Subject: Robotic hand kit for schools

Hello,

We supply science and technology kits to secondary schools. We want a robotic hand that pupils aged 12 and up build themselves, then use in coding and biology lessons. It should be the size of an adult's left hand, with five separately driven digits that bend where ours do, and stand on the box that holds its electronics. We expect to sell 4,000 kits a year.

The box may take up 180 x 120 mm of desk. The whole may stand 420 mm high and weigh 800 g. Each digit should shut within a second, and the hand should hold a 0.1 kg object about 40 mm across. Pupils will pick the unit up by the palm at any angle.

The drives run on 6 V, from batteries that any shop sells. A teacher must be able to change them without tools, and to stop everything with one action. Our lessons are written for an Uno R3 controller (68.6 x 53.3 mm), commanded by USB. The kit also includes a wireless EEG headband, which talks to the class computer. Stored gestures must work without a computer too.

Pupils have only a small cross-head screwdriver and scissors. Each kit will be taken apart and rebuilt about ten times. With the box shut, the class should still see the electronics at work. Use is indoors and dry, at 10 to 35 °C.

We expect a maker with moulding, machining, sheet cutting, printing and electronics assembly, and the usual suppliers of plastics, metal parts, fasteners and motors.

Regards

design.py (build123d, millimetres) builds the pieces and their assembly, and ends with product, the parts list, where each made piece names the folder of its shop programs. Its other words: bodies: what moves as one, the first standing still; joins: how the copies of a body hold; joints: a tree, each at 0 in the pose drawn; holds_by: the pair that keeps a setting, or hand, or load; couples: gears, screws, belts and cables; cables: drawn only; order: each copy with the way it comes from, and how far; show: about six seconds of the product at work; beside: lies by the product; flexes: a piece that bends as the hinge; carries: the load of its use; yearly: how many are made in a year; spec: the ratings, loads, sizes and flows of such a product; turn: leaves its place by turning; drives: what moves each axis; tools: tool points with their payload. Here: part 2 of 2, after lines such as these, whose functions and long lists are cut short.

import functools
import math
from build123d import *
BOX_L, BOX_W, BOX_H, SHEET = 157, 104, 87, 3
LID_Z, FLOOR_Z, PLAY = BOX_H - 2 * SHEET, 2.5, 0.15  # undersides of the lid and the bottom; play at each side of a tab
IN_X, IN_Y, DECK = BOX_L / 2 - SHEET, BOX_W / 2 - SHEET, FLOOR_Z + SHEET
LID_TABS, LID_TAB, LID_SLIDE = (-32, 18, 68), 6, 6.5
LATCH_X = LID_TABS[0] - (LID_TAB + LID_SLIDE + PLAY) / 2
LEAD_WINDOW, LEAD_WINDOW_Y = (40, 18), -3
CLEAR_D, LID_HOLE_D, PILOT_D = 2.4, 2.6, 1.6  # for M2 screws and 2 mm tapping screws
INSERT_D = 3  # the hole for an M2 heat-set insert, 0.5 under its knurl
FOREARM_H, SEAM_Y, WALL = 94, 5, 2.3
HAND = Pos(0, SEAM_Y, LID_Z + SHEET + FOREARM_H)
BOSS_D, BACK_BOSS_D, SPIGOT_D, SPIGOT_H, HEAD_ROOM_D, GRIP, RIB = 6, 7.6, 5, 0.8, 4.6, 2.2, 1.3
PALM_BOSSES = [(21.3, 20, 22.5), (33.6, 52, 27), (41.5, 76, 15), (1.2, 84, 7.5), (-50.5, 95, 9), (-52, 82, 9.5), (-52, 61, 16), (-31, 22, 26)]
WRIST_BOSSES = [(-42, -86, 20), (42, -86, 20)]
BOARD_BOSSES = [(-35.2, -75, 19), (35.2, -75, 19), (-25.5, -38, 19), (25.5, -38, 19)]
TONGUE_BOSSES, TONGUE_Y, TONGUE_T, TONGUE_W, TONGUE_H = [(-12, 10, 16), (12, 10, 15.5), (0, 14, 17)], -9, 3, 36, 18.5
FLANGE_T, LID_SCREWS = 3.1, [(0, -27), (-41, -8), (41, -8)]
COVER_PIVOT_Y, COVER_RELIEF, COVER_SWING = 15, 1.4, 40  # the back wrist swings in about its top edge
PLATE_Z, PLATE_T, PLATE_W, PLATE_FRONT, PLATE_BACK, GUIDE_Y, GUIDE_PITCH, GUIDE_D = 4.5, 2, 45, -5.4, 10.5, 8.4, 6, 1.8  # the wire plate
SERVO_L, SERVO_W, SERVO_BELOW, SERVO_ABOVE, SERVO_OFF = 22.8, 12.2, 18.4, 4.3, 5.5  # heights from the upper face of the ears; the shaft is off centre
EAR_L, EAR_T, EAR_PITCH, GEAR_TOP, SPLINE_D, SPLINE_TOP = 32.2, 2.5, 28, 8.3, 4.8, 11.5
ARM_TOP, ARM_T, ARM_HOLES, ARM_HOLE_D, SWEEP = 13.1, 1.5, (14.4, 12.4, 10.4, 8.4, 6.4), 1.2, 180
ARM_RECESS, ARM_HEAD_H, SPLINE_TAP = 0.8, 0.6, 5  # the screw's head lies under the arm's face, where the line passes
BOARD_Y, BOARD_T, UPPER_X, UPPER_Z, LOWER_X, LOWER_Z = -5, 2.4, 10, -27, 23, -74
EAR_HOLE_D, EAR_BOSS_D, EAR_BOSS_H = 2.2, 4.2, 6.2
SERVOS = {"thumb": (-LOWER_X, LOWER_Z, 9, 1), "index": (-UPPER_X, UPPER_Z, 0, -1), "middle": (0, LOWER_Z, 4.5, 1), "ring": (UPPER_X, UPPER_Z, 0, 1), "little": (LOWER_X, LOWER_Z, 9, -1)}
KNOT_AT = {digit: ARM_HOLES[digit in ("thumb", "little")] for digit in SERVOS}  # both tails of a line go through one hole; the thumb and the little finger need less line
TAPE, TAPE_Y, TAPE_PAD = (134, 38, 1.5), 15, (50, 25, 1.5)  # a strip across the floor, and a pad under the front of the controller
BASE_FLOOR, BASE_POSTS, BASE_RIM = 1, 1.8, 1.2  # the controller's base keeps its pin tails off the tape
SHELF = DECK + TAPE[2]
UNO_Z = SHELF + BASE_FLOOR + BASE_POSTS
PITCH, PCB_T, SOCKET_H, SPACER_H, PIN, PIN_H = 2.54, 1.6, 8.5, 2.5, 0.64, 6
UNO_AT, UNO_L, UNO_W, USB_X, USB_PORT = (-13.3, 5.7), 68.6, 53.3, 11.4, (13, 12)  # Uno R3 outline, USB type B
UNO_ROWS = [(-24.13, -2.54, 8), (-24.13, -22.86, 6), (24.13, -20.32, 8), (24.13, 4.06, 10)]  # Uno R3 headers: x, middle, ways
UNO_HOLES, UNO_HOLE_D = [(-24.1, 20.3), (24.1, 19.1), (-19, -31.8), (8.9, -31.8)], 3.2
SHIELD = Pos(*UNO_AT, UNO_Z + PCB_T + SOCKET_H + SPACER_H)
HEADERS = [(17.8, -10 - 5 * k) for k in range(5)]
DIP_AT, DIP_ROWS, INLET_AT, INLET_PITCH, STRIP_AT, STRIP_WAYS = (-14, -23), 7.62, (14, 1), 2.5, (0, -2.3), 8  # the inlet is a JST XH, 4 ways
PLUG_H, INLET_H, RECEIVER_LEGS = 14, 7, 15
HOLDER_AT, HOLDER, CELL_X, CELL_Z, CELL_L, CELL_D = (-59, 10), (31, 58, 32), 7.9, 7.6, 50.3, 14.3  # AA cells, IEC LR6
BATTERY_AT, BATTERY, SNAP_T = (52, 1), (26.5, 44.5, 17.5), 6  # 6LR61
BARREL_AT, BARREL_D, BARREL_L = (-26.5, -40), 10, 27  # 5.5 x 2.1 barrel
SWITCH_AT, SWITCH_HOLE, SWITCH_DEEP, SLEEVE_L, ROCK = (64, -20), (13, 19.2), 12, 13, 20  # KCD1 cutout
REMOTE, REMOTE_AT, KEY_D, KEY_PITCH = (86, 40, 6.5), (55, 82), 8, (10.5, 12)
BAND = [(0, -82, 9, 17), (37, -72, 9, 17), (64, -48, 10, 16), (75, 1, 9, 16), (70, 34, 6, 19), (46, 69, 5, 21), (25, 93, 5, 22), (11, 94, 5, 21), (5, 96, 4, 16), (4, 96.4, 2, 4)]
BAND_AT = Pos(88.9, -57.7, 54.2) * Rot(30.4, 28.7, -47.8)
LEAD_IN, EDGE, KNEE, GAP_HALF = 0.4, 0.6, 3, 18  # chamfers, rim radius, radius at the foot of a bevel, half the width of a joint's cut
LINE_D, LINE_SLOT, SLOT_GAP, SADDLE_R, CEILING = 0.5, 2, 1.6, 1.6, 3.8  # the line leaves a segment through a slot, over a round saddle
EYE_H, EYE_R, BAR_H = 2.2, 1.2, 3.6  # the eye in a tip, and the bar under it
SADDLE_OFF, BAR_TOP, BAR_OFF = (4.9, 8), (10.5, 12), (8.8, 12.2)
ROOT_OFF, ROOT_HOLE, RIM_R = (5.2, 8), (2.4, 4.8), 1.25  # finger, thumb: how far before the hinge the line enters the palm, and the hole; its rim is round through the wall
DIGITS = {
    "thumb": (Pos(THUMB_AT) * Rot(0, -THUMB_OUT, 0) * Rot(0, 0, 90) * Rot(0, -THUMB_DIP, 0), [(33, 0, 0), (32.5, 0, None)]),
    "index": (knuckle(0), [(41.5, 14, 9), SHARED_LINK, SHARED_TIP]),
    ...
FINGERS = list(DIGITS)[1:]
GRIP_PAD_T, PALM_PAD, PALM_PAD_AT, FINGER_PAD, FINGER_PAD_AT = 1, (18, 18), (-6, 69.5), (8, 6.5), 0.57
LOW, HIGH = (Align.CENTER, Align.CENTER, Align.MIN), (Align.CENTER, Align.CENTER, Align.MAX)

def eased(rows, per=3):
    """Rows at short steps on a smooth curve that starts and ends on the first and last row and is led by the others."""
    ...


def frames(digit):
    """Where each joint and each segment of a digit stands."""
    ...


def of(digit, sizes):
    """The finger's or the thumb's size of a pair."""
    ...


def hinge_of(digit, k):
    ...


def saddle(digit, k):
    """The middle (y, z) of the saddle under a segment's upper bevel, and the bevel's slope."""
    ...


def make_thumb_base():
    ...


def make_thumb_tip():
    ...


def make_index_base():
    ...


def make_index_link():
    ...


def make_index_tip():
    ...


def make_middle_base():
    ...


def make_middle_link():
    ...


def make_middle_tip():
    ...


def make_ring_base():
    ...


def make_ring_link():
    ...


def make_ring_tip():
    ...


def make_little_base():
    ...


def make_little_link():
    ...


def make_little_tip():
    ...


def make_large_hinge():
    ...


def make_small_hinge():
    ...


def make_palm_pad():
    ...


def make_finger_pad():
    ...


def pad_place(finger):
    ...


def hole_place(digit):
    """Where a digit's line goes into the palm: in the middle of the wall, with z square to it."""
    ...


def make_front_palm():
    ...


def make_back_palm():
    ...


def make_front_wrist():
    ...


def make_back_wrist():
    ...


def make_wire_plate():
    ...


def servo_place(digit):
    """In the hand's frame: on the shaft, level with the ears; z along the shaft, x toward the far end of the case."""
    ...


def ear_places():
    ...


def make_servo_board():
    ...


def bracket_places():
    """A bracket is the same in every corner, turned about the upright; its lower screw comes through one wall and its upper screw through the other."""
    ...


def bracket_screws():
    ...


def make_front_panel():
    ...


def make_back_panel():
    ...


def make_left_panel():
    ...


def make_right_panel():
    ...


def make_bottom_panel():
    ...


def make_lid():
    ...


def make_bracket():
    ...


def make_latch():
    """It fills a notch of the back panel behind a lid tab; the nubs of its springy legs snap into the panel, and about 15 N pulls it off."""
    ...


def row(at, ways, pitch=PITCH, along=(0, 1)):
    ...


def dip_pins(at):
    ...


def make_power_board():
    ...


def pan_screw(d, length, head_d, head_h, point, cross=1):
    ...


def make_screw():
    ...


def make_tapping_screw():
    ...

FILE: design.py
def make_arm_screw():
    return pan_screw(2, 5, 4, ARM_HEAD_H, (0.25, 0.25), 0.7)


def make_insert():
    """As it stands once it is melted in, at the size of its hole."""
    with BuildPart() as part:
        Cylinder(INSERT_D / 2, 3, align=HIGH)
        Cylinder(1, 3, align=HIGH, mode=Mode.SUBTRACT)
    return part.part


def make_servo_case():
    with BuildPart() as part:
        with BuildSketch(Plane.XY.offset(-SERVO_BELOW)):
            with Locations((SERVO_OFF, 0)):
                RectangleRounded(SERVO_L, SERVO_W, 0.8)
        extrude(amount=SERVO_BELOW + SERVO_ABOVE)
        with BuildSketch():
            with Locations((SERVO_OFF, 0)):
                RectangleRounded(EAR_L, SERVO_W, 0.8)
                with GridLocations(EAR_PITCH, 0, 2, 1):
                    Circle(EAR_HOLE_D / 2, mode=Mode.SUBTRACT)
        extrude(amount=-EAR_T)
        with BuildSketch():
            Circle(5.8)
            with Locations((6, 0)):
                Circle(2.8)
        extrude(amount=GEAR_TOP)
        with Locations((0, 0, GEAR_TOP)):
            Cylinder(SPLINE_D / 2 + 0.05, 6, align=HIGH, mode=Mode.SUBTRACT)
    return part.part


def make_servo_output():
    with BuildPart() as part:
        with Locations((0, 0, SPLINE_TOP)):
            Cylinder(SPLINE_D / 2, SPLINE_TOP - GEAR_TOP + 5.95, align=HIGH)
            chamfer(edges().group_by(Axis.Z)[-1], 0.3)
            Cylinder(1, SPLINE_TAP, align=HIGH, mode=Mode.SUBTRACT)
    return part.part


def make_servo_arm():
    with BuildPart() as part:
        with BuildSketch(Plane.XY.offset(ARM_TOP)):
            Polygon((0, -3), (ARM_HOLES[0], -1.7), (ARM_HOLES[0], 1.7), (0, 3), align=None)
            with Locations((ARM_HOLES[0], 0)):
                Circle(1.7)
        extrude(amount=-ARM_T)
        with Locations((0, 0, ARM_TOP)):
            Cylinder(3.5, ARM_TOP - GEAR_TOP - 0.5, align=HIGH)
        fillet(faces().sort_by(Axis.Z)[-1].edges(), LEAD_IN)
        with Locations(*[(x, 0, ARM_TOP) for x in ARM_HOLES]):
            Cylinder(ARM_HOLE_D / 2, ARM_T, align=HIGH, mode=Mode.SUBTRACT)
        with Locations((0, 0, ARM_TOP)):
            Cylinder(2.3, ARM_RECESS, align=HIGH, mode=Mode.SUBTRACT)
            Cylinder(CLEAR_D / 2, 3, align=HIGH, mode=Mode.SUBTRACT)
        with Locations((0, 0, SPLINE_TOP)):
            Cylinder(SPLINE_D / 2 - 0.02, 4, align=HIGH, mode=Mode.SUBTRACT)
    return part.part


def make_tape():
    with BuildPart() as part:
        Box(*TAPE, align=LOW)
    return part.part


def make_tape_pad():
    with BuildPart() as part:
        Box(*TAPE_PAD, align=LOW)
    return part.part


def make_controller_base():
    """The tray that is sold with the controller: a post and a peg at each of its four holes."""
    with BuildPart() as part:
        with BuildSketch():
            RectangleRounded(UNO_W + 2 * (BASE_RIM + PLAY), UNO_L + 2 * (BASE_RIM + PLAY), 2)
        extrude(amount=BASE_FLOOR + BASE_POSTS + PCB_T - 0.2)
        with Locations((0, 0, BASE_FLOOR)):
            Box(UNO_W + 2 * PLAY, UNO_L + 2 * PLAY, 2 * BASE_POSTS, align=LOW, mode=Mode.SUBTRACT)
        with Locations(*[(*at, BASE_FLOOR) for at in UNO_HOLES]):
            Cylinder(2.3, BASE_POSTS, align=LOW)
            Cylinder(UNO_HOLE_D / 2 + 0.02, BASE_POSTS + PCB_T + LEAD_IN, align=LOW)
        chamfer(edges().group_by(Axis.Z)[-1], LEAD_IN)
    return part.part


def make_controller():
    with BuildPart() as part:
        with BuildSketch():
            RectangleRounded(UNO_W, UNO_L, 1)
            with Locations(*UNO_HOLES):
                Circle(UNO_HOLE_D / 2, mode=Mode.SUBTRACT)
        extrude(amount=PCB_T)
        for x, y, ways in UNO_ROWS:
            with Locations((x, y, PCB_T)):
                Box(PITCH, ways * PITCH, SOCKET_H, align=LOW)
        with Locations(*[(*p, PCB_T + SOCKET_H) for x, y, ways in UNO_ROWS for p in row((x, y), ways)]):
            Box(PIN - 0.03, PIN - 0.03, 7, align=HIGH, mode=Mode.SUBTRACT)
        # USB socket, supply jack, processor, crystal
        for at, size in (((USB_X, UNO_L / 2 - 1.5), (12, 16, 11)), ((-19, UNO_L / 2 - 5), (9, 14, 11)), ((-10, -12), (10, 35.5, 7)), ((0, 15), (4.5, 11, 3.5))):
            with Locations((*at, PCB_T)):
                Box(*size, align=LOW)
        with Locations((USB_X, UNO_L / 2 + 6.5, PCB_T + 5.5)):
            Box(8.5, 16, 7.8, mode=Mode.SUBTRACT)
        with Locations(Pos(-19, UNO_L / 2 + 2, PCB_T + 6.5) * Rot(90, 0, 0)):
            Cylinder(3.15, 18, mode=Mode.SUBTRACT)
    return part.part


def pin_header(ways, along=(0, 1)):
    """It stands on its board at z = 0, with its long pins up."""
    with BuildPart() as part:
        Box(PITCH * (ways if along[0] else 1), PITCH * (ways if along[1] else 1), SPACER_H, align=LOW)
        with Locations(*[(*p, -3) for p in row((0, 0), ways, along=along)]):
            Box(PIN, PIN, 3 + SPACER_H + PIN_H, align=LOW)
    return part.part


def make_header_6():
    return pin_header(6)


def make_header_8():
    return pin_header(8)


def make_header_10():
    return pin_header(10)


def make_servo_header():
    return pin_header(3, (1, 0))


def make_servo_plug():
    with BuildPart() as part:
        Box(3 * PITCH + 0.2, PITCH + 0.1, PLUG_H, align=LOW)
        chamfer(edges().filter_by(Axis.Z).group_by(Axis.Y)[-1], 0.6)
        with Locations(*row((0, 0), 3, along=(1, 0))):
            Box(PIN - 0.03, PIN - 0.03, PLUG_H, align=LOW, mode=Mode.SUBTRACT)
            with Locations((0, 0, PIN_H - 0.5)):  # each core runs down to its pin
                Box(1.7, 1.7, PLUG_H, align=LOW, mode=Mode.SUBTRACT)
        with Locations(*[(x, -PITCH / 2, 3.5) for x, _ in row((0, 0), 3, along=(1, 0))]):
            Box(1.4, 0.8, 3, mode=Mode.SUBTRACT)
    return part.part


def make_dip_switch():
    with BuildPart() as part:
        with BuildSketch(Plane.XZ):
            Polygon((-5, 0), (5, 0), (5, 8), (3, 10), (-3, 10), (-5, 8), align=None)
        extrude(amount=8.4, both=True)
        with Locations(*[(x, y, 7) for x, y in row((-5.6, 0), 6)]):
            Box(3, 1.5, 1.4)
        with Locations(*dip_pins((0, 0))):
            Box(0.3, 0.6, 3, align=HIGH)
        with Locations(*[Pos(0, y, 4) * Rot(90, 0, 0) for y in (-8.4, 8.4)]):
            Cylinder(0.9, 1, mode=Mode.SUBTRACT)
    return part.part


def make_inlet():
    with BuildPart() as part:
        Box(5.8, 12.4, INLET_H, align=LOW)
        with Locations((0, 0, 2)):
            Box(4.2, 10.8, INLET_H, align=LOW, mode=Mode.SUBTRACT)
            with Locations((2.5, -3.5, 0), (2.5, 3.5, 0)):  # keyways
                Box(2, 1.4, INLET_H, align=LOW, mode=Mode.SUBTRACT)
        with Locations(*[(*p, -3) for p in row((0, 0), 4, INLET_PITCH)]):
            Box(PIN, PIN, 3 + PIN_H, align=LOW)
    return part.part


def make_supply_plug():
    with BuildPart() as part:
        Box(4.1, 10.7, 7.5, align=LOW)
        with Locations((2.2, -3.5, 0), (2.2, 3.5, 0)):
            Box(1.2, 1.2, 7.5, align=LOW)
        with Locations(*row((0, 0), 4, INLET_PITCH)):
            Box(PIN - 0.03, PIN - 0.03, 5, align=LOW, mode=Mode.SUBTRACT)
            with Locations((0, 0, PIN_H - 2.5)):
                Box(2.8, 2, 5, align=LOW, mode=Mode.SUBTRACT)
    return part.part


def make_socket_strip():
    with BuildPart() as part:
        Box(PITCH, STRIP_WAYS * PITCH, SOCKET_H, align=LOW)
        with Locations(*row((0, 0), STRIP_WAYS)):
            Box(0.4, 0.6, 3, align=HIGH)
            with Locations((0, 0, SOCKET_H)):
                Box(0.47, 0.47, 6, align=HIGH, mode=Mode.SUBTRACT)
    return part.part


def make_receiver():
    with BuildPart() as part:
        with Locations((0, 0, RECEIVER_LEGS)):
            Box(3.4, 6.4, 7.4, align=LOW)
        with Locations(Pos(1.7, 0, RECEIVER_LEGS + 4.2) * Rot(0, 90, 0)):
            Cone(2.2, 1.2, 1.6, align=LOW)
        with Locations(*[(*p, -6) for p in row((0, 0), 3)]):
            Box(0.5, 0.5, RECEIVER_LEGS + 6, align=LOW)
    return part.part


def cell_places():
    """In the holder's frame; the cells lie head to tail."""
    return [Pos(x * CELL_X, 0, HOLDER[2] / 2 + z * CELL_Z) * Rot(90 * x * z, 0, 0) * Pos(0, 0, 1 - CELL_L / 2) for x in (-1, 1) for z in (-1, 1)]


def make_holder():
    room = CELL_L + 3.4
    with BuildPart() as part:
        with BuildSketch(Plane.XZ):
            RectangleRounded(HOLDER[0], HOLDER[2], 4, align=(Align.CENTER, Align.MIN))
        extrude(amount=HOLDER[1] / 2, both=True)
        with BuildSketch(Plane.XZ):
            with Locations((0, HOLDER[2] / 2)):
                with GridLocations(2 * CELL_X, 2 * CELL_Z, 2, 2):
                    Circle(CELL_D / 2 + 0.15)
                with GridLocations(2 * CELL_X + 17.4, 0, 2, 1):  # the cells snap in past the lips that this leaves
                    Rectangle(12, HOLDER[2])
        extrude(amount=room / 2, both=True, mode=Mode.SUBTRACT)
        for place in cell_places():
            with Locations(place):
                Cone(4, 2.5, 3, align=HIGH)
                with Locations((0, 0, CELL_L)):
                    Cylinder(2, 3.2, align=LOW)
                Cylinder(2, 5.2, align=HIGH)
        for end in (-1, 1):  # the eyelets that hold the contacts
            with BuildSketch(Plane.XZ.offset(end * HOLDER[1] / 2)):
                with Locations((0, HOLDER[2] / 2)), GridLocations(2 * CELL_X, 2 * CELL_Z, 2, 2):
                    Circle(2.4)
                    Circle(1, mode=Mode.SUBTRACT)
            extrude(amount=end * 0.5)
    return part.part


def make_cell():
    with BuildPart() as part:
        Cylinder(CELL_D / 2, CELL_L - 1.2, align=LOW)
        chamfer(edges().filter_by(GeomType.CIRCLE), 0.4)
        Cylinder(2.55, CELL_L, align=LOW)
    return part.part


def studs():
    return [Pos(x, 0, BATTERY[2] / 2) * Rot(90, 0, 0) for x in (-6.35, 6.35)]


def make_battery():
    with BuildPart() as part:
        with BuildSketch(Plane.XZ):
            RectangleRounded(BATTERY[0], BATTERY[2], 2.5, align=(Align.CENTER, Align.MIN))
        extrude(amount=-BATTERY[1])
        with Locations(*studs()):
            Cylinder(3, 4, align=LOW)
    return part.part


def make_battery_snap():
    with BuildPart() as part:
        with BuildSketch(Plane.XZ):
            with Locations((0, BATTERY[2] / 2)):
                RectangleRounded(BATTERY[0], BATTERY[2] - 1.5, 6)
        extrude(amount=SNAP_T)
        fillet(faces().sort_by(Axis.Y)[0].edges(), 1.5)
        with Locations(*studs()):
            Cylinder(2.98, 4.2, align=LOW, mode=Mode.SUBTRACT)
    return part.part


def barrel(plug):
    """Half of the in-line connector, along x from the joint, with its ribbed strain relief."""
    r, way = BARREL_D / 2, -1 if plug else 1
    with BuildPart() as part:
        with BuildSketch():
            nose = [(-9, 0), (-9, 2.75), (0, 2.75)] if plug else [(9.5, 0), (9.5, 2.73), (0, 2.73)]
            ribs = [p for k in range(4) for x, big in [(BARREL_L - 9 + 2.2 * k, r - 0.8 - 0.35 * k)] for p in ((x, big - 0.7), (x + 0.8, big - 0.7), (x + 0.8, big), (x + 2.2, big))]
            Polygon(*[(way * x, y) for x, y in [*nose, (0, r), (BARREL_L - 15, r), (BARREL_L - 9, r - 0.6), *ribs, (BARREL_L - 0.2, 0)]][::-way], align=None)
        revolve(axis=Axis.X)
    return part.part


def make_barrel_plug():
    return barrel(True)


def make_barrel_socket():
    return barrel(False)


SWITCH_POLES = [(x, y) for x in (-3.3, 3.3) for y in (-4, 4)]


def make_switch_body():
    wide, long = SWITCH_HOLE[0] - 0.2, SWITCH_HOLE[1] - 0.2
    with BuildPart() as part:
        Box(wide + 2.2, long + 2, 2, align=LOW)
        Box(wide, long, SWITCH_DEEP, align=HIGH)
        with BuildSketch(Plane.YZ):  # the catches under the lid
            Polygon((-long / 2, -8), (long / 2, -8), (long / 2 + 0.6, -SHEET - 0.05), (-long / 2 - 0.6, -SHEET - 0.05), align=None)
        extrude(amount=3, both=True)
        with Locations((0, 0, 2)):
            Box(10.4, 16.4, 7, align=HIGH, mode=Mode.SUBTRACT)
        with Locations(Pos(0, 0, 0.5) * Rot(0, 90, 0)):
            Cylinder(1.05, wide - 0.8, mode=Mode.SUBTRACT)
        with Locations(*[(x, y, -SWITCH_DEEP) for x, y in SWITCH_POLES]):  # sleeved terminals
            Cylinder(1.9, SLEEVE_L, align=HIGH)
    return part.part


def make_switch_rocker():
    with BuildPart() as part:
        with BuildSketch(Plane.YZ):
            Polygon((-7.2, -2), (7.2, -2), (7.6, 3.2), (0, 2.4), (-7.6, 3.2), align=None)
        extrude(amount=5.1, both=True)
        with Locations(Rot(0, 90, 0)):
            Cylinder(1, 11.8)
    return part.part


def make_remote():
    """21 membrane keys, and the sender's lens in one end."""
    with BuildPart() as part:
        with BuildSketch():
            RectangleRounded(*REMOTE[:2], 4)
        extrude(amount=REMOTE[2])
        fillet(edges().filter_by(Plane.XY), 1)
        with BuildSketch(Plane.XY.offset(REMOTE[2])):
            with GridLocations(*KEY_PITCH, 7, 3):
                Circle(KEY_D / 2)
        extrude(amount=LEAD_IN)
        with Locations(Pos(-REMOTE[0] / 2, 0, REMOTE[2] / 2) * Rot(0, -90, 0)):
            Cone(1.5, 0.8, 1.2, align=LOW)
    return part.part


def band_rows():
    """From end to end: the place on the middle line, the way outward, the thickness and the width."""
    rows = eased([(-x, y, thick, wide) for x, y, thick, wide in BAND[:0:-1]] + BAND, 4)
    line = [Vector(x, y) for x, y, *_ in rows]
    return [(at, (line[min(k + 1, len(line) - 1)] - line[max(k - 1, 0)]).cross(Vector(0, 0, 1)).normalized(), *rows[k][2:]) for k, at in enumerate(line)]


def strap(rows):
    """Flat toward the head, crowned outside."""
    shape = ((0.55, 0), (0.45, 0.35), (0.1, 0.52), (-0.5, 0.52), (-0.5, 0.3), (-0.5, -0.3), (-0.5, -0.52), (0.1, -0.52), (0.45, -0.35))
    nets = [[at + out * thick * u + Vector(0, 0, wide * v) for u, v in shape] for at, out, thick, wide in rows]
    return Solid.make_loft([Wire([Edge.make_bspline(poles, range(len(poles) + 1), 3, periodic=True)]) for poles in nets])


@functools.cache
def make_headband():
    rows = band_rows()
    pad = [(at - out * thick / 2, out, 3.6, wide * 0.8) for at, out, thick, wide in rows[7:-7]]
    with BuildPart() as part:
        add([strap(rows), strap([(*pad[0][:2], 0.6, 8), *pad[1:-1], (*pad[-1][:2], 0.6, 8)])])
        with BuildSketch(Plane.XZ.offset(rows[len(rows) // 2][2] / 2 - rows[len(rows) // 2][0].Y + 1)):  # the lamp's window
            SlotOverall(20, 2.6)
        extrude(amount=-3, mode=Mode.SUBTRACT)
        for at, out, thick, _ in rows[11:16:2] + rows[-16:-11:2]:  # slots for the strap's buckle
            with Locations(Plane(at - out * thick / 2, x_dir=out)):
                Box(4.4, 1.6, 5, mode=Mode.SUBTRACT)
    return part.part


# ================================================================ places
SEGMENTS = {digit: [f"{digit.title()} {name}" for name in (("base", "tip") if digit == "thumb" else ("base", "link", "tip"))] for digit in DIGITS}
SMALL_JOINTS = [(digit, k) for digit in DIGITS for k in range(1, len(SEGMENTS[digit]))]
# Each boss: the place of its insert's mouth, and the thickness that its screw grips.
BOSSES = [
    (HAND * Pos(x, top + SPIGOT_H, z) * Rot(-90, 0, 0), grip)
    for spots, top, grip in ((PALM_BOSSES, 0, GRIP), (TONGUE_BOSSES, TONGUE_Y, TONGUE_T - SPIGOT_H), (BOARD_BOSSES, BOARD_Y, BOARD_T - SPIGOT_H), (WRIST_BOSSES, 0, GRIP))
    for x, z, _ in spots
] + [(HAND * Pos(x, y, -FOREARM_H) * Rot(180, 0, 0), SHEET) for x, y in LID_SCREWS]
ON_BOARD, SWITCH = SHIELD * Pos(0, 0, PCB_T), Pos(*SWITCH_AT, LID_Z + SHEET)
ROCKER = SWITCH * Pos(0, 0, 0.5)
BARREL = Pos(*BARREL_AT, DECK + BARREL_D / 2)


def arm_place(digit):
    """At rest every arm points straight up."""
    return HAND * servo_place(digit) * Rot(0, 0, 0 if SERVOS[digit][1] == LOWER_Z else 180)


def under_board(ways):
    return [SHIELD * Pos(x, y, 0) * Rot(180, 0, 0) for x, y, n in UNO_ROWS if n == ways]


if __name__ == "__main__":
    screw, tapping, insert, bracket, large, small = make_screw(), make_tapping_screw(), make_insert(), make_bracket(), make_large_hinge(), make_small_hinge()
    case, output, arm, arm_screw, cell = make_servo_case(), make_servo_output(), make_servo_arm(), make_arm_screw(), make_cell()
    header, plug, header_8, finger_pad = make_servo_header(), make_servo_plug(), make_header_8(), make_finger_pad()
    assembly = Compound(children=[
        Pos(0, 0, FLOOR_Z) * make_bottom_panel(),  # Bottom panel-1
        Pos(0, -IN_Y, 0) * Rot(90, 0, 0) * make_front_panel(),  # Front panel-1
        Pos(0, IN_Y + SHEET, 0) * Rot(90, 0, 0) * make_back_panel(),  # Back panel-1
        Location(Plane.YZ.offset(-IN_X - SHEET)) * make_left_panel(),  # Left panel-1
        Location(Plane.YZ.offset(IN_X)) * make_right_panel(),  # Right panel-1
        Pos(0, 0, LID_Z) * make_lid(),  # Lid-1
        Pos(LATCH_X, IN_Y + SHEET / 2, LID_Z) * make_latch(),  # Latch-1
        *[place * bracket for place in bracket_places()],  # Corner bracket
        *[place * tapping for place in bracket_screws()],  # Tapping screw
        HAND * make_front_wrist(),  # Front wrist-1
        HAND * make_back_wrist(),  # Back wrist-1
        HAND * make_front_palm(),  # Front palm-1
        HAND * make_back_palm(),  # Back palm-1
        HAND * Pos(0, 0, PLATE_Z) * make_wire_plate(),  # Wire plate-1
        HAND * make_servo_board(),  # Servo board-1
        *[place * insert for place, _ in BOSSES],  # Insert
        *[place * Pos(0, 0, grip) * screw for place, grip in BOSSES],  # Screw
        *[HAND * servo_place(digit) * case for digit in DIGITS],  # Servo case
        *[HAND * servo_place(digit) * output for digit in DIGITS],  # Servo output
        *[HAND * place * Pos(0, 0, -EAR_T) * Rot(180, 0, 0) * tapping for place in ear_places()],  # Tapping screw
        *[arm_place(digit) * arm for digit in DIGITS],  # Servo arm
        *[arm_place(digit) * Pos(0, 0, ARM_TOP - ARM_RECESS) * arm_screw for digit in DIGITS],  # Arm screw
        *[frames(digit)[0][0] * large for digit in DIGITS],  # Large hinge
        *[frames(digit)[k][0] * small for digit, k in SMALL_JOINTS],  # Small hinge
        frames("thumb")[0][1] * make_thumb_base(),  # Thumb base-1
        frames("thumb")[1][1] * make_thumb_tip(),  # Thumb tip-1
        frames("index")[0][1] * make_index_base(),  # Index base-1
        frames("index")[1][1] * make_index_link(),  # Index link-1
        frames("index")[2][1] * make_index_tip(),  # Index tip-1
        frames("middle")[0][1] * make_middle_base(),  # Middle base-1
        frames("middle")[1][1] * make_middle_link(),  # Middle link-1
        frames("middle")[2][1] * make_middle_tip(),  # Middle tip-1
        frames("ring")[0][1] * make_ring_base(),  # Ring base-1
        frames("ring")[1][1] * make_ring_link(),  # Ring link-1
        frames("ring")[2][1] * make_ring_tip(),  # Ring tip-1
        frames("little")[0][1] * make_little_base(),  # Little base-1
        frames("little")[1][1] * make_little_link(),  # Little link-1
        frames("little")[2][1] * make_little_tip(),  # Little tip-1
        HAND * Pos(PALM_PAD_AT[0], 0, PALM_PAD_AT[1]) * make_palm_pad(),  # Palm pad-1
        *[pad_place(finger) * finger_pad for finger in FINGERS],  # Finger pad
        Pos(0, TAPE_Y, DECK) * make_tape(),  # Hook-and-loop tape-1
        Pos(UNO_AT[0], TAPE_Y - (TAPE[1] + TAPE_PAD[1]) / 2 - PLAY, DECK) * make_tape_pad(),  # Hook-and-loop pad-1
        Pos(*UNO_AT, SHELF) * make_controller_base(),  # Controller base-1
        Pos(*UNO_AT, UNO_Z) * make_controller(),  # Controller-1
        SHIELD * make_power_board(),  # Power board-1
        under_board(6)[0] * make_header_6(),  # Pin header 6-1
        *[place * header_8 for place in under_board(8)],  # Pin header 8
        under_board(10)[0] * make_header_10(),  # Pin header 10-1
        *[ON_BOARD * Pos(at) * header for at in HEADERS],  # Servo header
        *[ON_BOARD * Pos(*at, SPACER_H) * plug for at in HEADERS],  # Servo plug
        ON_BOARD * Pos(DIP_AT) * make_dip_switch(),  # DIP switch-1
        ON_BOARD * Pos(INLET_AT) * make_inlet(),  # Supply socket-1
        ON_BOARD * Pos(*INLET_AT, 2) * make_supply_plug(),  # Supply plug-1
        ON_BOARD * Pos(STRIP_AT) * make_socket_strip(),  # Sensor socket-1
        ON_BOARD * Pos(*row(STRIP_AT, STRIP_WAYS)[1], SOCKET_H) * make_receiver(),  # Infrared receiver-1
        Pos(*HOLDER_AT, SHELF) * make_holder(),  # Cell holder-1
        *[Pos(*HOLDER_AT, SHELF) * place * cell for place in cell_places()],  # AA cell
        Pos(*BATTERY_AT, SHELF) * make_battery(),  # 9 V battery-1
        Pos(*BATTERY_AT, SHELF) * make_battery_snap(),  # Battery snap-1
        BARREL * make_barrel_plug(),  # Barrel plug-1
        BARREL * make_barrel_socket(),  # Barrel socket-1
        SWITCH * make_switch_body(),  # Switch body-1
        ROCKER * Rot(ROCK / 2, 0, 0) * make_switch_rocker(),  # Switch rocker-1
        Pos(REMOTE_AT) * make_remote(),  # Remote-1
        BAND_AT * make_headband(),  # Headband-1
    ])


# ================================================================ lines and leads
UP, DOWN = (0, 0, 1), (0, 0, -1)


def xyz(v):
    return [round(a, 2) for a in Vector(v)]


def spot(body, place, at, way):
    """A point of a cable and its direction, given in the frame of that place."""
    return [body, xyz((place * Pos(at)).position), xyz((place * Pos(way)).position - place.position)]


def tendon(digit, strand):
    """One of the two tails of a digit's line, from the bar in the tip to its hole in the servo arm."""
    x, names, places = (strand - 0.5) * (LINE_D + 0.05), [name.lower() for name in SEGMENTS[digit]], [place for _, place in frames(digit)]
    top, floor = of(digit, BAR_TOP), -of(digit, BAR_OFF)
    hitch = [(floor - LINE_D, top - BAR_H / 2, UP), (floor + 1.8, top + 1.5 * LINE_D, (0, 1, 0)), (floor + 4, top - BAR_H / 2, DOWN)]
    through = [spot(names[-1], places[-1], (x, y, z), way) for y, z, way in hitch]
    for k in reversed(range(len(names) - 1)):
        y, z, _ = saddle(digit, k)
        through += [spot(names[k], places[k], (x, y + SADDLE_R + LINE_D, high), DOWN) for high in (z + 1, 8)]
    mouth = hole_place(digit) * Pos(0, LINE_D - of(digit, ROOT_HOLE) / 2, 0)
    hole = (mouth * Pos(x, 0, 0)).position
    through += [spot("frame", HAND * mouth, (x, 0, 0), (0, -0.4, -1))]
    guide = Vector((list(DIGITS).index(digit) - 2) * GUIDE_PITCH + x, GUIDE_Y, PLATE_Z + PLATE_T / 2)
    knot = (HAND.inverse() * arm_place(digit) * Pos(KNOT_AT[digit], x, ARM_TOP)).position
    above, below = guide - hole + Vector(0, 0, 7), knot + Vector(0, 1.1, 2.2) - guide + Vector(0, 0, 5)
    through += [spot("frame", HAND, hole + Vector(0, 0, -3) + above * 0.06, above.normalized()), spot("frame", HAND, guide + Vector(0, 0, 4) - above * 0.03, above.normalized()), spot("frame", HAND, guide, DOWN)]
    through += [spot("frame", HAND, guide + Vector(0, 0, -3) + below * 0.06, below.normalized())]
    through += [spot(f"{digit} arm", HAND, knot + Vector(0, 1.1, 2.2), below.normalized()), spot(f"{digit} arm", HAND, knot + Vector(0, -0.6, 0), (0, -1, 0))]
    return {"d": LINE_D, "finish": "light grey plastic", "through": through}


def wire(d, colour, first, points, last):
    """A lead on the frame: it starts and ends in the directions given, and runs smoothly through the points between."""
    points = [Vector(p) for p in points]
    ways = [Vector(first), *((b - a).normalized() + (c - b).normalized() for a, b, c in zip(points, points[1:], points[2:])), Vector(last)]
    return {"d": d, "finish": f"{colour} plastic", "through": [["frame", xyz(p), xyz(way.normalized())] for p, way in zip(points, ways)]}


def servo_lead(digit, core):
    """The brown, red or orange core of a servo's lead, through the lid and round a loop of spare length to its plug."""
    k, (x, z, *_), off = list(DIGITS).index(digit), SERVOS[digit], (core - 1) * 1.1
    start = (HAND * servo_place(digit) * Pos(SERVO_OFF - SERVO_L / 2, 0, 3.5 - SERVO_BELOW)).position
    plug, window = (ON_BOARD * Pos(*HEADERS[k], SPACER_H + PLUG_H)).position, Vector((k - 2) * 7.5, LEAD_WINDOW_Y - 1, LID_Z)
    side, across_x, across_y = math.copysign(1, x), Vector(off, 0, 0), Vector(0, off, 0)
    if z == LOWER_Z:
        arm = [start + across_x]
    else:
        arm = [p + across_y for p in (start, start + Vector(-side * 4.2, 0, 4.6), start + Vector(-side * 8.4, 0, 0), start + Vector(-side * 8.4, 1, -21), start + Vector(0, 3, -38), start + Vector(0, 5, -58))]
    loop = [(window.X + 12, -6 + 3 * k, 69 - k), (50 - 3 * k, 4 + 5 * k, 62 - 3 * k), (54 - 4 * k, 12 + 5 * k, 50 - 2 * k), (28, 18 + 3 * k, 41 + k), (-8 - 3 * (4 - k), 14 - 2 * k, 50 + k), (-7 - 2 * (4 - k), plug.Y + 5, 60 + k)]
    box = [window + (across_x if z == LOWER_Z else across_y), *(Vector(p) + Vector(0, 0.6, 0.8) * off for p in loop), plug + Vector(-1, 0, 14) + across_x, *(plug + Vector((core - 1) * PITCH, 0, up) for up in (2, -1, PIN_H - PLUG_H))]
    return wire(1.05, ("brown", "red", "orange")[core], DOWN if z == LOWER_Z else UP, arm + box, DOWN)


def supply_leads():
    pins = [(ON_BOARD * Pos(*p, PIN_H)).position for p in row(INLET_AT, 4, INLET_PITCH)]  # +6 V, ground, +9 V, ground
    poles = [(SWITCH * Pos(x, y, -SWITCH_DEEP - SLEEVE_L)).position for x, y in SWITCH_POLES]
    tail, socket = ((BARREL * Pos(side * (BARREL_L - 0.2), 0, 0)).position for side in (-1, 1))
    holder, snap = Vector(HOLDER_AT[0] + 3, HOLDER_AT[1] - HOLDER[1] / 2, SHELF + 22), Vector(BATTERY_AT[0] - BATTERY[0] / 2, BATTERY_AT[1] - SNAP_T / 2, SHELF + BATTERY[2] / 2)
    pair, lift = Vector(0, 0.9, 0), Vector(0, 0, 0.7)
    down_to = lambda pin, high: [pin + Vector(1, 0, high), pin + Vector(0, 0, 4), pin]
    # The leads to the switch are about 200 long and hang in loops: for a change of cells the hand and its lid are laid down behind the box, with everything plugged in.
    return [
        wire(3, "black", (0, -1, 0), [holder, (-57, -31, 35), (-62, -41, 34), (-67, -42, 22), (-63, -40.5, 12.5), tail], (1, 0, 0)),
        wire(1.8, "black", (1, 0, 0), [socket - pair, (13, -39, 17), (19, -36, 34), (30, -24, 42), (34, 10, 44), (40, 36, 45), (56, 43, 46), (63, 28, 44), (57, 4, 42), (56, -18, 47), poles[0]], UP),
        wire(1.8, "black", (1, 0, 0), [socket + pair, (12, -37, 17), (18, -34, 34), (34, -24, 48), (40, -8, 58), (16, 4, 58), *down_to(pins[1], 17)], DOWN),
        wire(1.8, "red", DOWN, [poles[1], (53, -14, 50), (36, -8, 52), (34, 22, 62), (12, 38, 66), (-22, 36, 68), (-32, 20, 66), (-14, 12, 66), *down_to(pins[0], 18)], DOWN),
        wire(1.3, "red", (-1, 0, 0), [snap + lift, (28, 0, 24), (26, 24, 28), (6, 35, 36), (10, 45, 42), (36, 44, 34), (62, 38, 34), (69, 10, 38), (68, -18, 45), poles[2]], UP),
        wire(1.3, "red", DOWN, [poles[3], (59, -12, 47), (42, -2, 48), (40, 26, 54), (18, 42, 58), (-20, 42, 58), (-30, 28, 58), (-12, 21, 60), *down_to(pins[2], 16)], DOWN),
        wire(1.3, "black", (-1, 0, 0), [snap - lift, (26, 2, 22), (24, 22, 32), (20, 38, 42), (8, 28, 48), *down_to(pins[3], 13)], DOWN),
    ]


# ================================================================ product
def copies(name, first, count):
    return [f"{name}-{k}" for k in range(first, first + count)]


def hinge_copy(digit, k):
    return f"Small hinge-{SMALL_JOINTS.index((digit, k)) + 1}" if k else f"Large hinge-{list(DIGITS).index(digit) + 1}"


def pad_copy(finger):
    return f"Finger pad-{FINGERS.index(finger) + 1}"


def carrier(digit, k):
    """The body below a joint."""
    return SEGMENTS[digit][k - 1].lower() if k else "frame"


def travel(digit, k):
    hinge = hinge_of(digit, k)
    return hinge["below"] + hinge["above"] - 1


def put(names, way, distance):
    return {"put": [names] if isinstance(names, str) else names, "from": xyz(way), "travel": distance}


def sideways(digit):
    """The way from which hinges and segments slide together."""
    return Plane(frames(digit)[0][0]).x_dir * (-1 if digit == "thumb" else 1)


def digit_steps(digit):
    chain = [copy for k, name in enumerate(SEGMENTS[digit]) for copy in (hinge_copy(digit, k), f"{name}-1")]
    pads = [put(pad_copy(digit), Plane(frames(digit)[1][1]).y_dir * -1, 15)] if digit in FINGERS else []
    return {"group": digit, "steps": [{"put": chain[:1]}, *(put(copy, sideways(digit), 25) for copy in chain[1:]), *pads]}


def made(name, material, finish, **more):
    return {name: {"folder": SAME_MOULD.get(name, name).lower().replace(" ", "_"), "material": material, "finish": finish, **more}}


def bought(name, what, finish, grams, **more):
    return {name: {"bought": what, "finish": finish, "grams": grams, **more}}


JOINTS = [(digit, k) for digit in DIGITS for k in range(len(SEGMENTS[digit]))]
SAME_MOULD = {"Middle tip": "Index tip", "Ring tip": "Index tip", "Ring link": "Index link"}
# Half a turn of an arm draws in 28.6 of line, for the thumb and the little finger 24.4. With the line's stretch a digit is shut after 25.3 or 22, which leaves 2.4 or more for a knot that beds in.
CLOSES = {digit: 1 for digit in DIGITS} | {"little": 0.89}  # share of its joints' travel at which a digit is shut; the little finger meets the palm first
# The thumb crosses the way of the index and middle fingers, as a person's does. The controller's gestures move it only while they are shut by less than THUMB_PASSES,
# and over a shut thumb they stop the fingers at the shares of FIST, just before they touch it.
THUMB_PASSES, FIST = 0.4, {"index": 0.8, "middle": 0.85, "ring": 0.9, "little": 1}
GRASP_AT = (0, -34, 80)  # the middle of a thing 40 across that lies in the palm
BEHIND, BEFORE, BLACK = (0, 1, 0), (0, -1, 0), "#15161a plastic"
SERVO = "9 g micro servo SG90, 4.8 to 6 V, 0.18 N m, 0.6 A stalled"
SWITCH_NAME = "rocker switch KCD1 two-pole, 6 A, with sleeved leads"
PIECES = [
    *(made(name, "ABS", BLACK) for name in ["Front palm", "Back palm", "Front wrist", "Back wrist", "Servo board", *(name for names in SEGMENTS.values() for name in names)]),
    *(made(name, "TPU", "#c0181e plastic") for name in ("Large hinge", "Small hinge")),  # 90 Shore A; the webs strain 16% at most when shut, and open the digits again
    *(made(name, "plywood", "plywood") for name in ("Bottom panel", "Back panel", "Left panel", "Right panel")),
    *(made(name, "acrylic", "clear") for name in ("Front panel", "Lid")),
    made("Latch", "ABS", BLACK, flexible=True),
    made("Wire plate", "acetal (POM)", BLACK),
    made("Corner bracket", "ABS", "white plastic"),
    made("Power board", "FR4", "#1b2f9a plastic"),
    {"Screw": {"bought": "ISO7045 M2x6", "finish": "blackened steel"}, "Tapping screw": {"bought": "TAPPING 2x8", "finish": "blackened steel"}},
    bought("Arm screw", "wafer-head screw M2 x 5", "zinc steel", 0.15, material="mild steel S235", threads=[{"male": True, "d": 2, "pitch": 0.4, "from": [0, 0, 0], "to": [0, 0, -5]}]),
    {"Insert": {"bought": "INSERT M2x3"}, "AA cell": {"bought": "CELL AA", "finish": "#202020 paint", "grams": 23}},
    bought("Servo case", SERVO, "#1450d8 plastic", 8.7, material="ABS"),
    bought("Servo output", SERVO, "white plastic", 0.3, material="acetal (POM)", threads=[{"male": False, "d": 2, "pitch": 0.4, "from": [0, 0, SPLINE_TOP], "to": [0, 0, SPLINE_TOP - SPLINE_TAP]}]),
    bought("Servo arm", "servo horn, single arm, 21-tooth spline 4.8", "white plastic", 0.2, material="PA6"),
    bought("Hook-and-loop tape", "self-adhesive hook-and-loop tape 38 wide", "black fabric", 3, material="fabric"),
    bought("Hook-and-loop pad", "self-adhesive hook-and-loop pad 50 x 25", "black fabric", 1, material="fabric"),
    bought("Palm pad", "self-adhesive soft rubber pad 18 x 18 x 1", "#4a4c55 plastic", 0.4),
    bought("Finger pad", "self-adhesive soft rubber pad 8 x 6.5 x 1", "#4a4c55 plastic", 0.06),
    bought("Controller base", "base tray for an Uno R3, with four pegs", BLACK, 6, material="ABS"),
    bought("Controller", "Uno R3 controller module, ATmega328P, 7 to 12 V, 0.5 W", "#1a1d26 plastic", 25),
    *(bought(f"Pin header {ways}", f"pin header 2.54, {ways} ways, 3 A", BLACK, 0.06 * ways) for ways in (6, 8, 10)),
    bought("Servo header", "pin header 2.54, 3 ways, 3 A", BLACK, 0.2),
    bought("Servo plug", "servo lead plug 2.54, 3 ways, 3 A", BLACK, 0.4),
    bought("DIP switch", "piano DIP switch, 6 ways, 24 V 25 mA", "#d01820 plastic", 2),
    bought("Supply socket", "JST XH header, 4 ways, 3 A", "#a9c6ee plastic", 0.5),
    bought("Supply plug", "JST XH plug, 4 ways, 3 A", "#a9c6ee plastic", 0.5),
    bought("Sensor socket", "socket strip 2.54, 8 ways", BLACK, 0.8),
    bought("Infrared receiver", "infrared receiver VS1838B, 38 kHz, 5 V", "zinc steel", 0.5),
    bought("Cell holder", "battery holder 4 x AA, two by two, 6 V, with a resettable fuse that holds 1.5 A and trips at 3 A", BLACK, 16, material="ABS"),

    bought("9 V battery", "9 V alkaline battery 6LR61", "#3f7a34 paint", 45),
    bought("Battery snap", "9 V battery snap, hard shell", BLACK, 2),
    bought("Barrel plug", "DC barrel plug 5.5 x 2.1 on its lead, 5 A", BLACK, 5),
    bought("Barrel socket", "in-line DC barrel socket 5.5 x 2.1 on its lead, 5 A", BLACK, 5),
    bought("Switch body", SWITCH_NAME, BLACK, 5, material="PA6"),
    bought("Switch rocker", SWITCH_NAME, BLACK, 1, material="PA6"),
    bought("Remote", "wireless infrared card remote, 21 keys, 38 kHz, with its own CR2025 cell", BLACK, 15, material="ABS"),
    bought("Headband", "wireless EEG headband", "#4c6284 plastic", 70, material="ABS"),
]
SOLDERED = ["Pin header 6-1", *copies("Pin header 8", 1, 2), "Pin header 10-1", *copies("Servo header", 1, 5), "DIP switch-1", "Supply socket-1", "Sensor socket-1"]

product = {
    "name": "Five-finger tendon-driven teaching hand",
    "yearly": 4000,
    "pieces": {name: piece for some in PIECES for name, piece in some.items()},
    "bodies": {
        "frame": [],
        **{f"{digit} arm": [f"{name}-{k + 1}" for name in ("Servo output", "Servo arm", "Arm screw")] for k, digit in enumerate(DIGITS)},
        **{SEGMENTS[digit][k].lower(): [f"{SEGMENTS[digit][k]}-1", *([hinge_copy(digit, k + 1)] if (digit, k + 1) in JOINTS else []), *([pad_copy(digit)] if k == 1 and digit in FINGERS else [])] for digit, k in JOINTS},
        "rocker": ["Switch rocker-1"],
    },
    "joins": [
        # The inserts are knurled, and are pressed in hot
        *([copy, "Front palm-1" if k < 11 else "Front wrist-1", "press"] for k, copy in enumerate(copies("Insert", 1, len(BOSSES)))),
        *([hinge_copy(digit, k), f"{name}-1", "press"] for digit, k in JOINTS for name in SEGMENTS[digit][max(k - 1, 0) : k + 1]),
        *([hinge_copy(digit, 0), "Front palm-1", "press"] for digit in DIGITS),
        *([f"Servo arm-{k}", f"Servo output-{k}", "press"] for k in range(1, 6)),  # a 21-tooth spline carries the torque, and the screw keeps the arm on
        ["Latch-1", "Back panel-1", "snap"],
        ["Switch body-1", "Lid-1", "snap"],
        # The hook side of the tape sticks to the floor and the loop side to the controller's base, the holder and the battery: all three are held, and peel off by hand
        *([tape, copy, "glue"] for tape in ("Hook-and-loop tape-1", "Hook-and-loop pad-1") for copy in ("Bottom panel-1", "Controller base-1")),
        ["Controller-1", "Controller base-1", "press"],
        ["Palm pad-1", "Front palm-1", "glue"],
        *([pad_copy(finger), f"{SEGMENTS[finger][1]}-1", "glue"] for finger in FINGERS),
        *([copy, "Hook-and-loop tape-1", "rests"] for copy in ("Cell holder-1", "9 V battery-1")),
        *([copy, "Power board-1", "solder"] for copy in SOLDERED),
        # Plugs, pins and snaps are held by sprung contacts, and pull apart by hand
        *([copy, "Controller-1", "press"] for copy in SOLDERED[:4]),
        *([f"Servo plug-{k}", f"Servo header-{k}", "press"] for k in range(1, 6)),
        ["Supply plug-1", "Supply socket-1", "press"],
        ["Infrared receiver-1", "Sensor socket-1", "press"],
        *([copy, "Cell holder-1", "snap"] for copy in copies("AA cell", 1, 4)),
        ["Battery snap-1", "9 V battery-1", "press"],
        ["Barrel plug-1", "Barrel socket-1", "press"],
    ],
    "joints": [
        *({"name": f"{digit} servo", "type": "hinge", "on": "frame", "moves": f"{digit} arm", "at": xyz(arm_place(digit).position), "axis": [0, SERVOS[digit][3], 0], "range": [0, SWEEP]} for digit in DIGITS),
        # A hinge bends along its web, not about one line, and a finger's own weight leans it a few degrees further at rest
        *(
            {"name": f"{SEGMENTS[digit][k].lower()} joint", "type": "hinge", "on": carrier(digit, k), "moves": SEGMENTS[digit][k].lower(), "at": xyz(frames(digit)[k][0].position),
             "axis": list(Plane(frames(digit)[k][0]).x_dir), "range": [0, travel(digit, k)], "flexes": hinge_copy(digit, k)}
            for digit, k in JOINTS
        ),
        {"name": "power switch", "type": "hinge", "on": "frame", "moves": "rocker", "at": xyz(ROCKER.position), "axis": [-1, 0, 0], "range": [0, ROCK], "holds_by": ["Switch rocker-1", "Switch body-1"]},
    ],
    # One line shuts all of a digit's joints, shared by their springs and by what it meets. The arm is a crank: a free digit is shut at 125 to 150 degrees. The ratios are means
    "couples": [{"follows": f"{SEGMENTS[digit][k].lower()} joint", "drive": f"{digit} servo", "ratio": math.floor(1000 * CLOSES[digit] * travel(digit, k) / SWEEP) / 1000, "cable": True} for digit, k in JOINTS],
    "drives": [{"joint": f"{digit} servo", "by": [f"Servo case-{k + 1}", f"Servo output-{k + 1}"], "rated": 0.09, "peak": 0.18, "speed": 600, "brake": False} for k, digit in enumerate(DIGITS)],
    # A line only pulls, so no load is hung on one fingertip.
    "tools": [{"on": "Front palm-1", "at": xyz((HAND * Pos(GRASP_AT)).position), "payload_kg": 0.1}],
    "carries": [{"on": ["Front palm-1"], "newtons": 1}],
    # Servo rail: 4 AA cells, 6 V, about 1 A with all five servos running and 3 A with all stalled: the holder's resettable fuse, barrel connector, switch pole 1, supply plug pins 1 and 2,
    # then a resettable fuse for each servo header (it holds 0.5 A and trips at 1 A).
    # Logic rail: 9 V battery, 60 mA: snap, switch pole 2, supply plug pins 3 and 4, 0.5 A resettable fuse, diode, the controller's VIN; its 5 V feeds the receiver and the green lamp.
    # Each servo holds its own driver and potentiometer; its three-core lead (0.6 A) reaches its header, with signals D6, D5, D4, D3, D2 from thumb to little finger.
    # The barrel connector lies loose on the box's floor, on its two leads.
    # Commands: the remote's keys call up gestures through the infrared receiver, which stands in the sensor socket (A0, ground, 5 V).
    # The headband talks by Bluetooth to the class's computer, which commands the controller through the USB socket in the back panel.
    # The rocker switch cuts both rails and is the stop.
    "cables": [*(tendon(digit, strand) for digit in DIGITS for strand in (0, 1)), *(servo_lead(digit, core) for digit in DIGITS for core in range(3)), *supply_leads()],
    # The lines are threaded as each digit is built and knotted before the back wrist goes on. The leads are plugged in with the lid held over the box,
    # and the arms are set on their splines, pointing up, with the servos powered
    "order": [
        *(digit_steps(digit) for digit in DIGITS),
        {"group": "servos", "steps": [
            {"put": ["Servo board-1"]},
            *(put([f"Servo case-{k}", f"Servo output-{k}"], BEFORE, 30) for k in range(1, 6)),
            put(copies("Tapping screw", 17, 10), BEFORE, 30),
        ]},
        {"group": "palm", "steps": [{"put": ["Front palm-1"]}, put(copies("Insert", 1, 11), BEHIND, 30), put("Palm pad-1", BEFORE, 30)]},
        {"group": "hand", "steps": [
            {"put": ["Front wrist-1"]},
            put(copies("Insert", 12, 6), BEHIND, 15),
            put(copies("Insert", 18, 3), DOWN, 10),
            put("@palm", BEFORE, 50),
            put(copies("Screw", 9, 3), BEHIND, 30),
            put("@servos", BEHIND, 40),
            put(copies("Screw", 12, 4), BEHIND, 25),
            put("Lid-1", DOWN, 20),
            put(copies("Screw", 18, 3), DOWN, 15),
            put(["Switch body-1", "Switch rocker-1"], UP, 35),
            put(copies("Servo arm", 1, 5), BEHIND, 15),
            put(copies("Arm screw", 1, 5), BEHIND, 15),
            put("@thumb", sideways("thumb"), 40),
            put([f"@{finger}" for finger in FINGERS], BEHIND, 60),
            put("Wire plate-1", BEHIND, 30),
            put("Back palm-1", BEHIND, 30),
            put(copies("Screw", 1, 8), BEHIND, 25),
            put("Back wrist-1", BEHIND, 35) | {"turn": {"at": xyz((HAND * Pos(0, COVER_PIVOT_Y, 0)).position), "axis": [1, 0, 0], "angle": COVER_SWING}},
            put(copies("Screw", 16, 2), BEHIND, 30),
        ]},
        {"group": "boards", "steps": [{"put": ["Power board-1"]}, put(SOLDERED[:4], DOWN, 10), put(SOLDERED[4:], UP, 10)]},
        {"group": "controller", "steps": [{"put": ["Controller base-1"]}, put("Controller-1", UP, 10)]},
        {"group": "cells", "steps": [{"put": ["Cell holder-1"]}, put(copies("AA cell", 1, 2), (-1, 0, 0), 20), put(copies("AA cell", 3, 2), (1, 0, 0), 20)]},
        {"group": "battery", "steps": [{"put": ["9 V battery-1"]}, put("Battery snap-1", BEFORE, 10)]},
        {"group": "connector", "steps": [{"put": ["Barrel socket-1"]}, put("Barrel plug-1", (-1, 0, 0), 15)]},
        {"put": ["Bottom panel-1"]},
        put("Front panel-1", BEFORE, 15),
        put("Back panel-1", BEHIND, 15),
        put("Left panel-1", (-1, 0, 0), 15),
        put("Right panel-1", (1, 0, 0), 15),
        put(copies("Corner bracket", 1, 4), UP, 90),
        put(copies("Corner bracket", 5, 4), UP, 25),
        *(put([f"Tapping screw-{k + 1}" for k, place in enumerate(bracket_screws()) if Plane(place).z_dir.dot(Vector(way)) > 0.9], way, 15) for way in (BEFORE, BEHIND, (-1, 0, 0), (1, 0, 0))),
        put("Hook-and-loop tape-1", UP, 90),
        put("Hook-and-loop pad-1", UP, 90),
        put("@controller", UP, 90),
        put("@boards", UP, 80),
        put("@cells", UP, 90),
        put("@battery", UP, 90),
        put("@connector", UP, 90),
        put([*copies("Servo plug", 1, 5), "Supply plug-1", "Infrared receiver-1"], UP, 70),
        {"put": ["@hand"], "path": [[-LID_SLIDE, 0, 0], [0, 0, 40]]},
        put("Latch-1", UP, 20),
        put("Remote-1", BEHIND, 20),
        put("Headband-1", (0.6, 0, 0.8), 120),
    ],
    "beside": ["Headband-1", "Remote-1"],
    "show": [
        {"move": {"little servo": SWEEP, "ring servo": SWEEP / 2}, "seconds": 0.6},
        {"move": {"ring servo": SWEEP, "middle servo": SWEEP / 2}, "seconds": 0.5},
        {"move": {"middle servo": SWEEP, "index servo": SWEEP}, "seconds": 0.7},
        {"move": {f"{finger} servo": 0 for finger in FINGERS}, "seconds": 0.8},
        {"move": {"thumb servo": SWEEP} | {f"{finger} servo": THUMB_PASSES * SWEEP for finger in FINGERS}, "seconds": 0.9},
        {"move": {f"{finger} servo": share * SWEEP for finger, share in FIST.items()}, "seconds": 0.9},
        {"move": {f"{finger} servo": THUMB_PASSES * SWEEP for finger in FINGERS}, "seconds": 0.8},
        {"move": {f"{digit} servo": 0 for digit in DIGITS}, "seconds": 0.9},
    ],
    "spec": {
        "grams": 700, "volts": 6, "size": [None, None, 365],
        "work": [{"drive": "middle servo", "by": "motor", "out": "middle base joint", "travel": 69, "newtons": 25, "rated": 90}],
    },
}
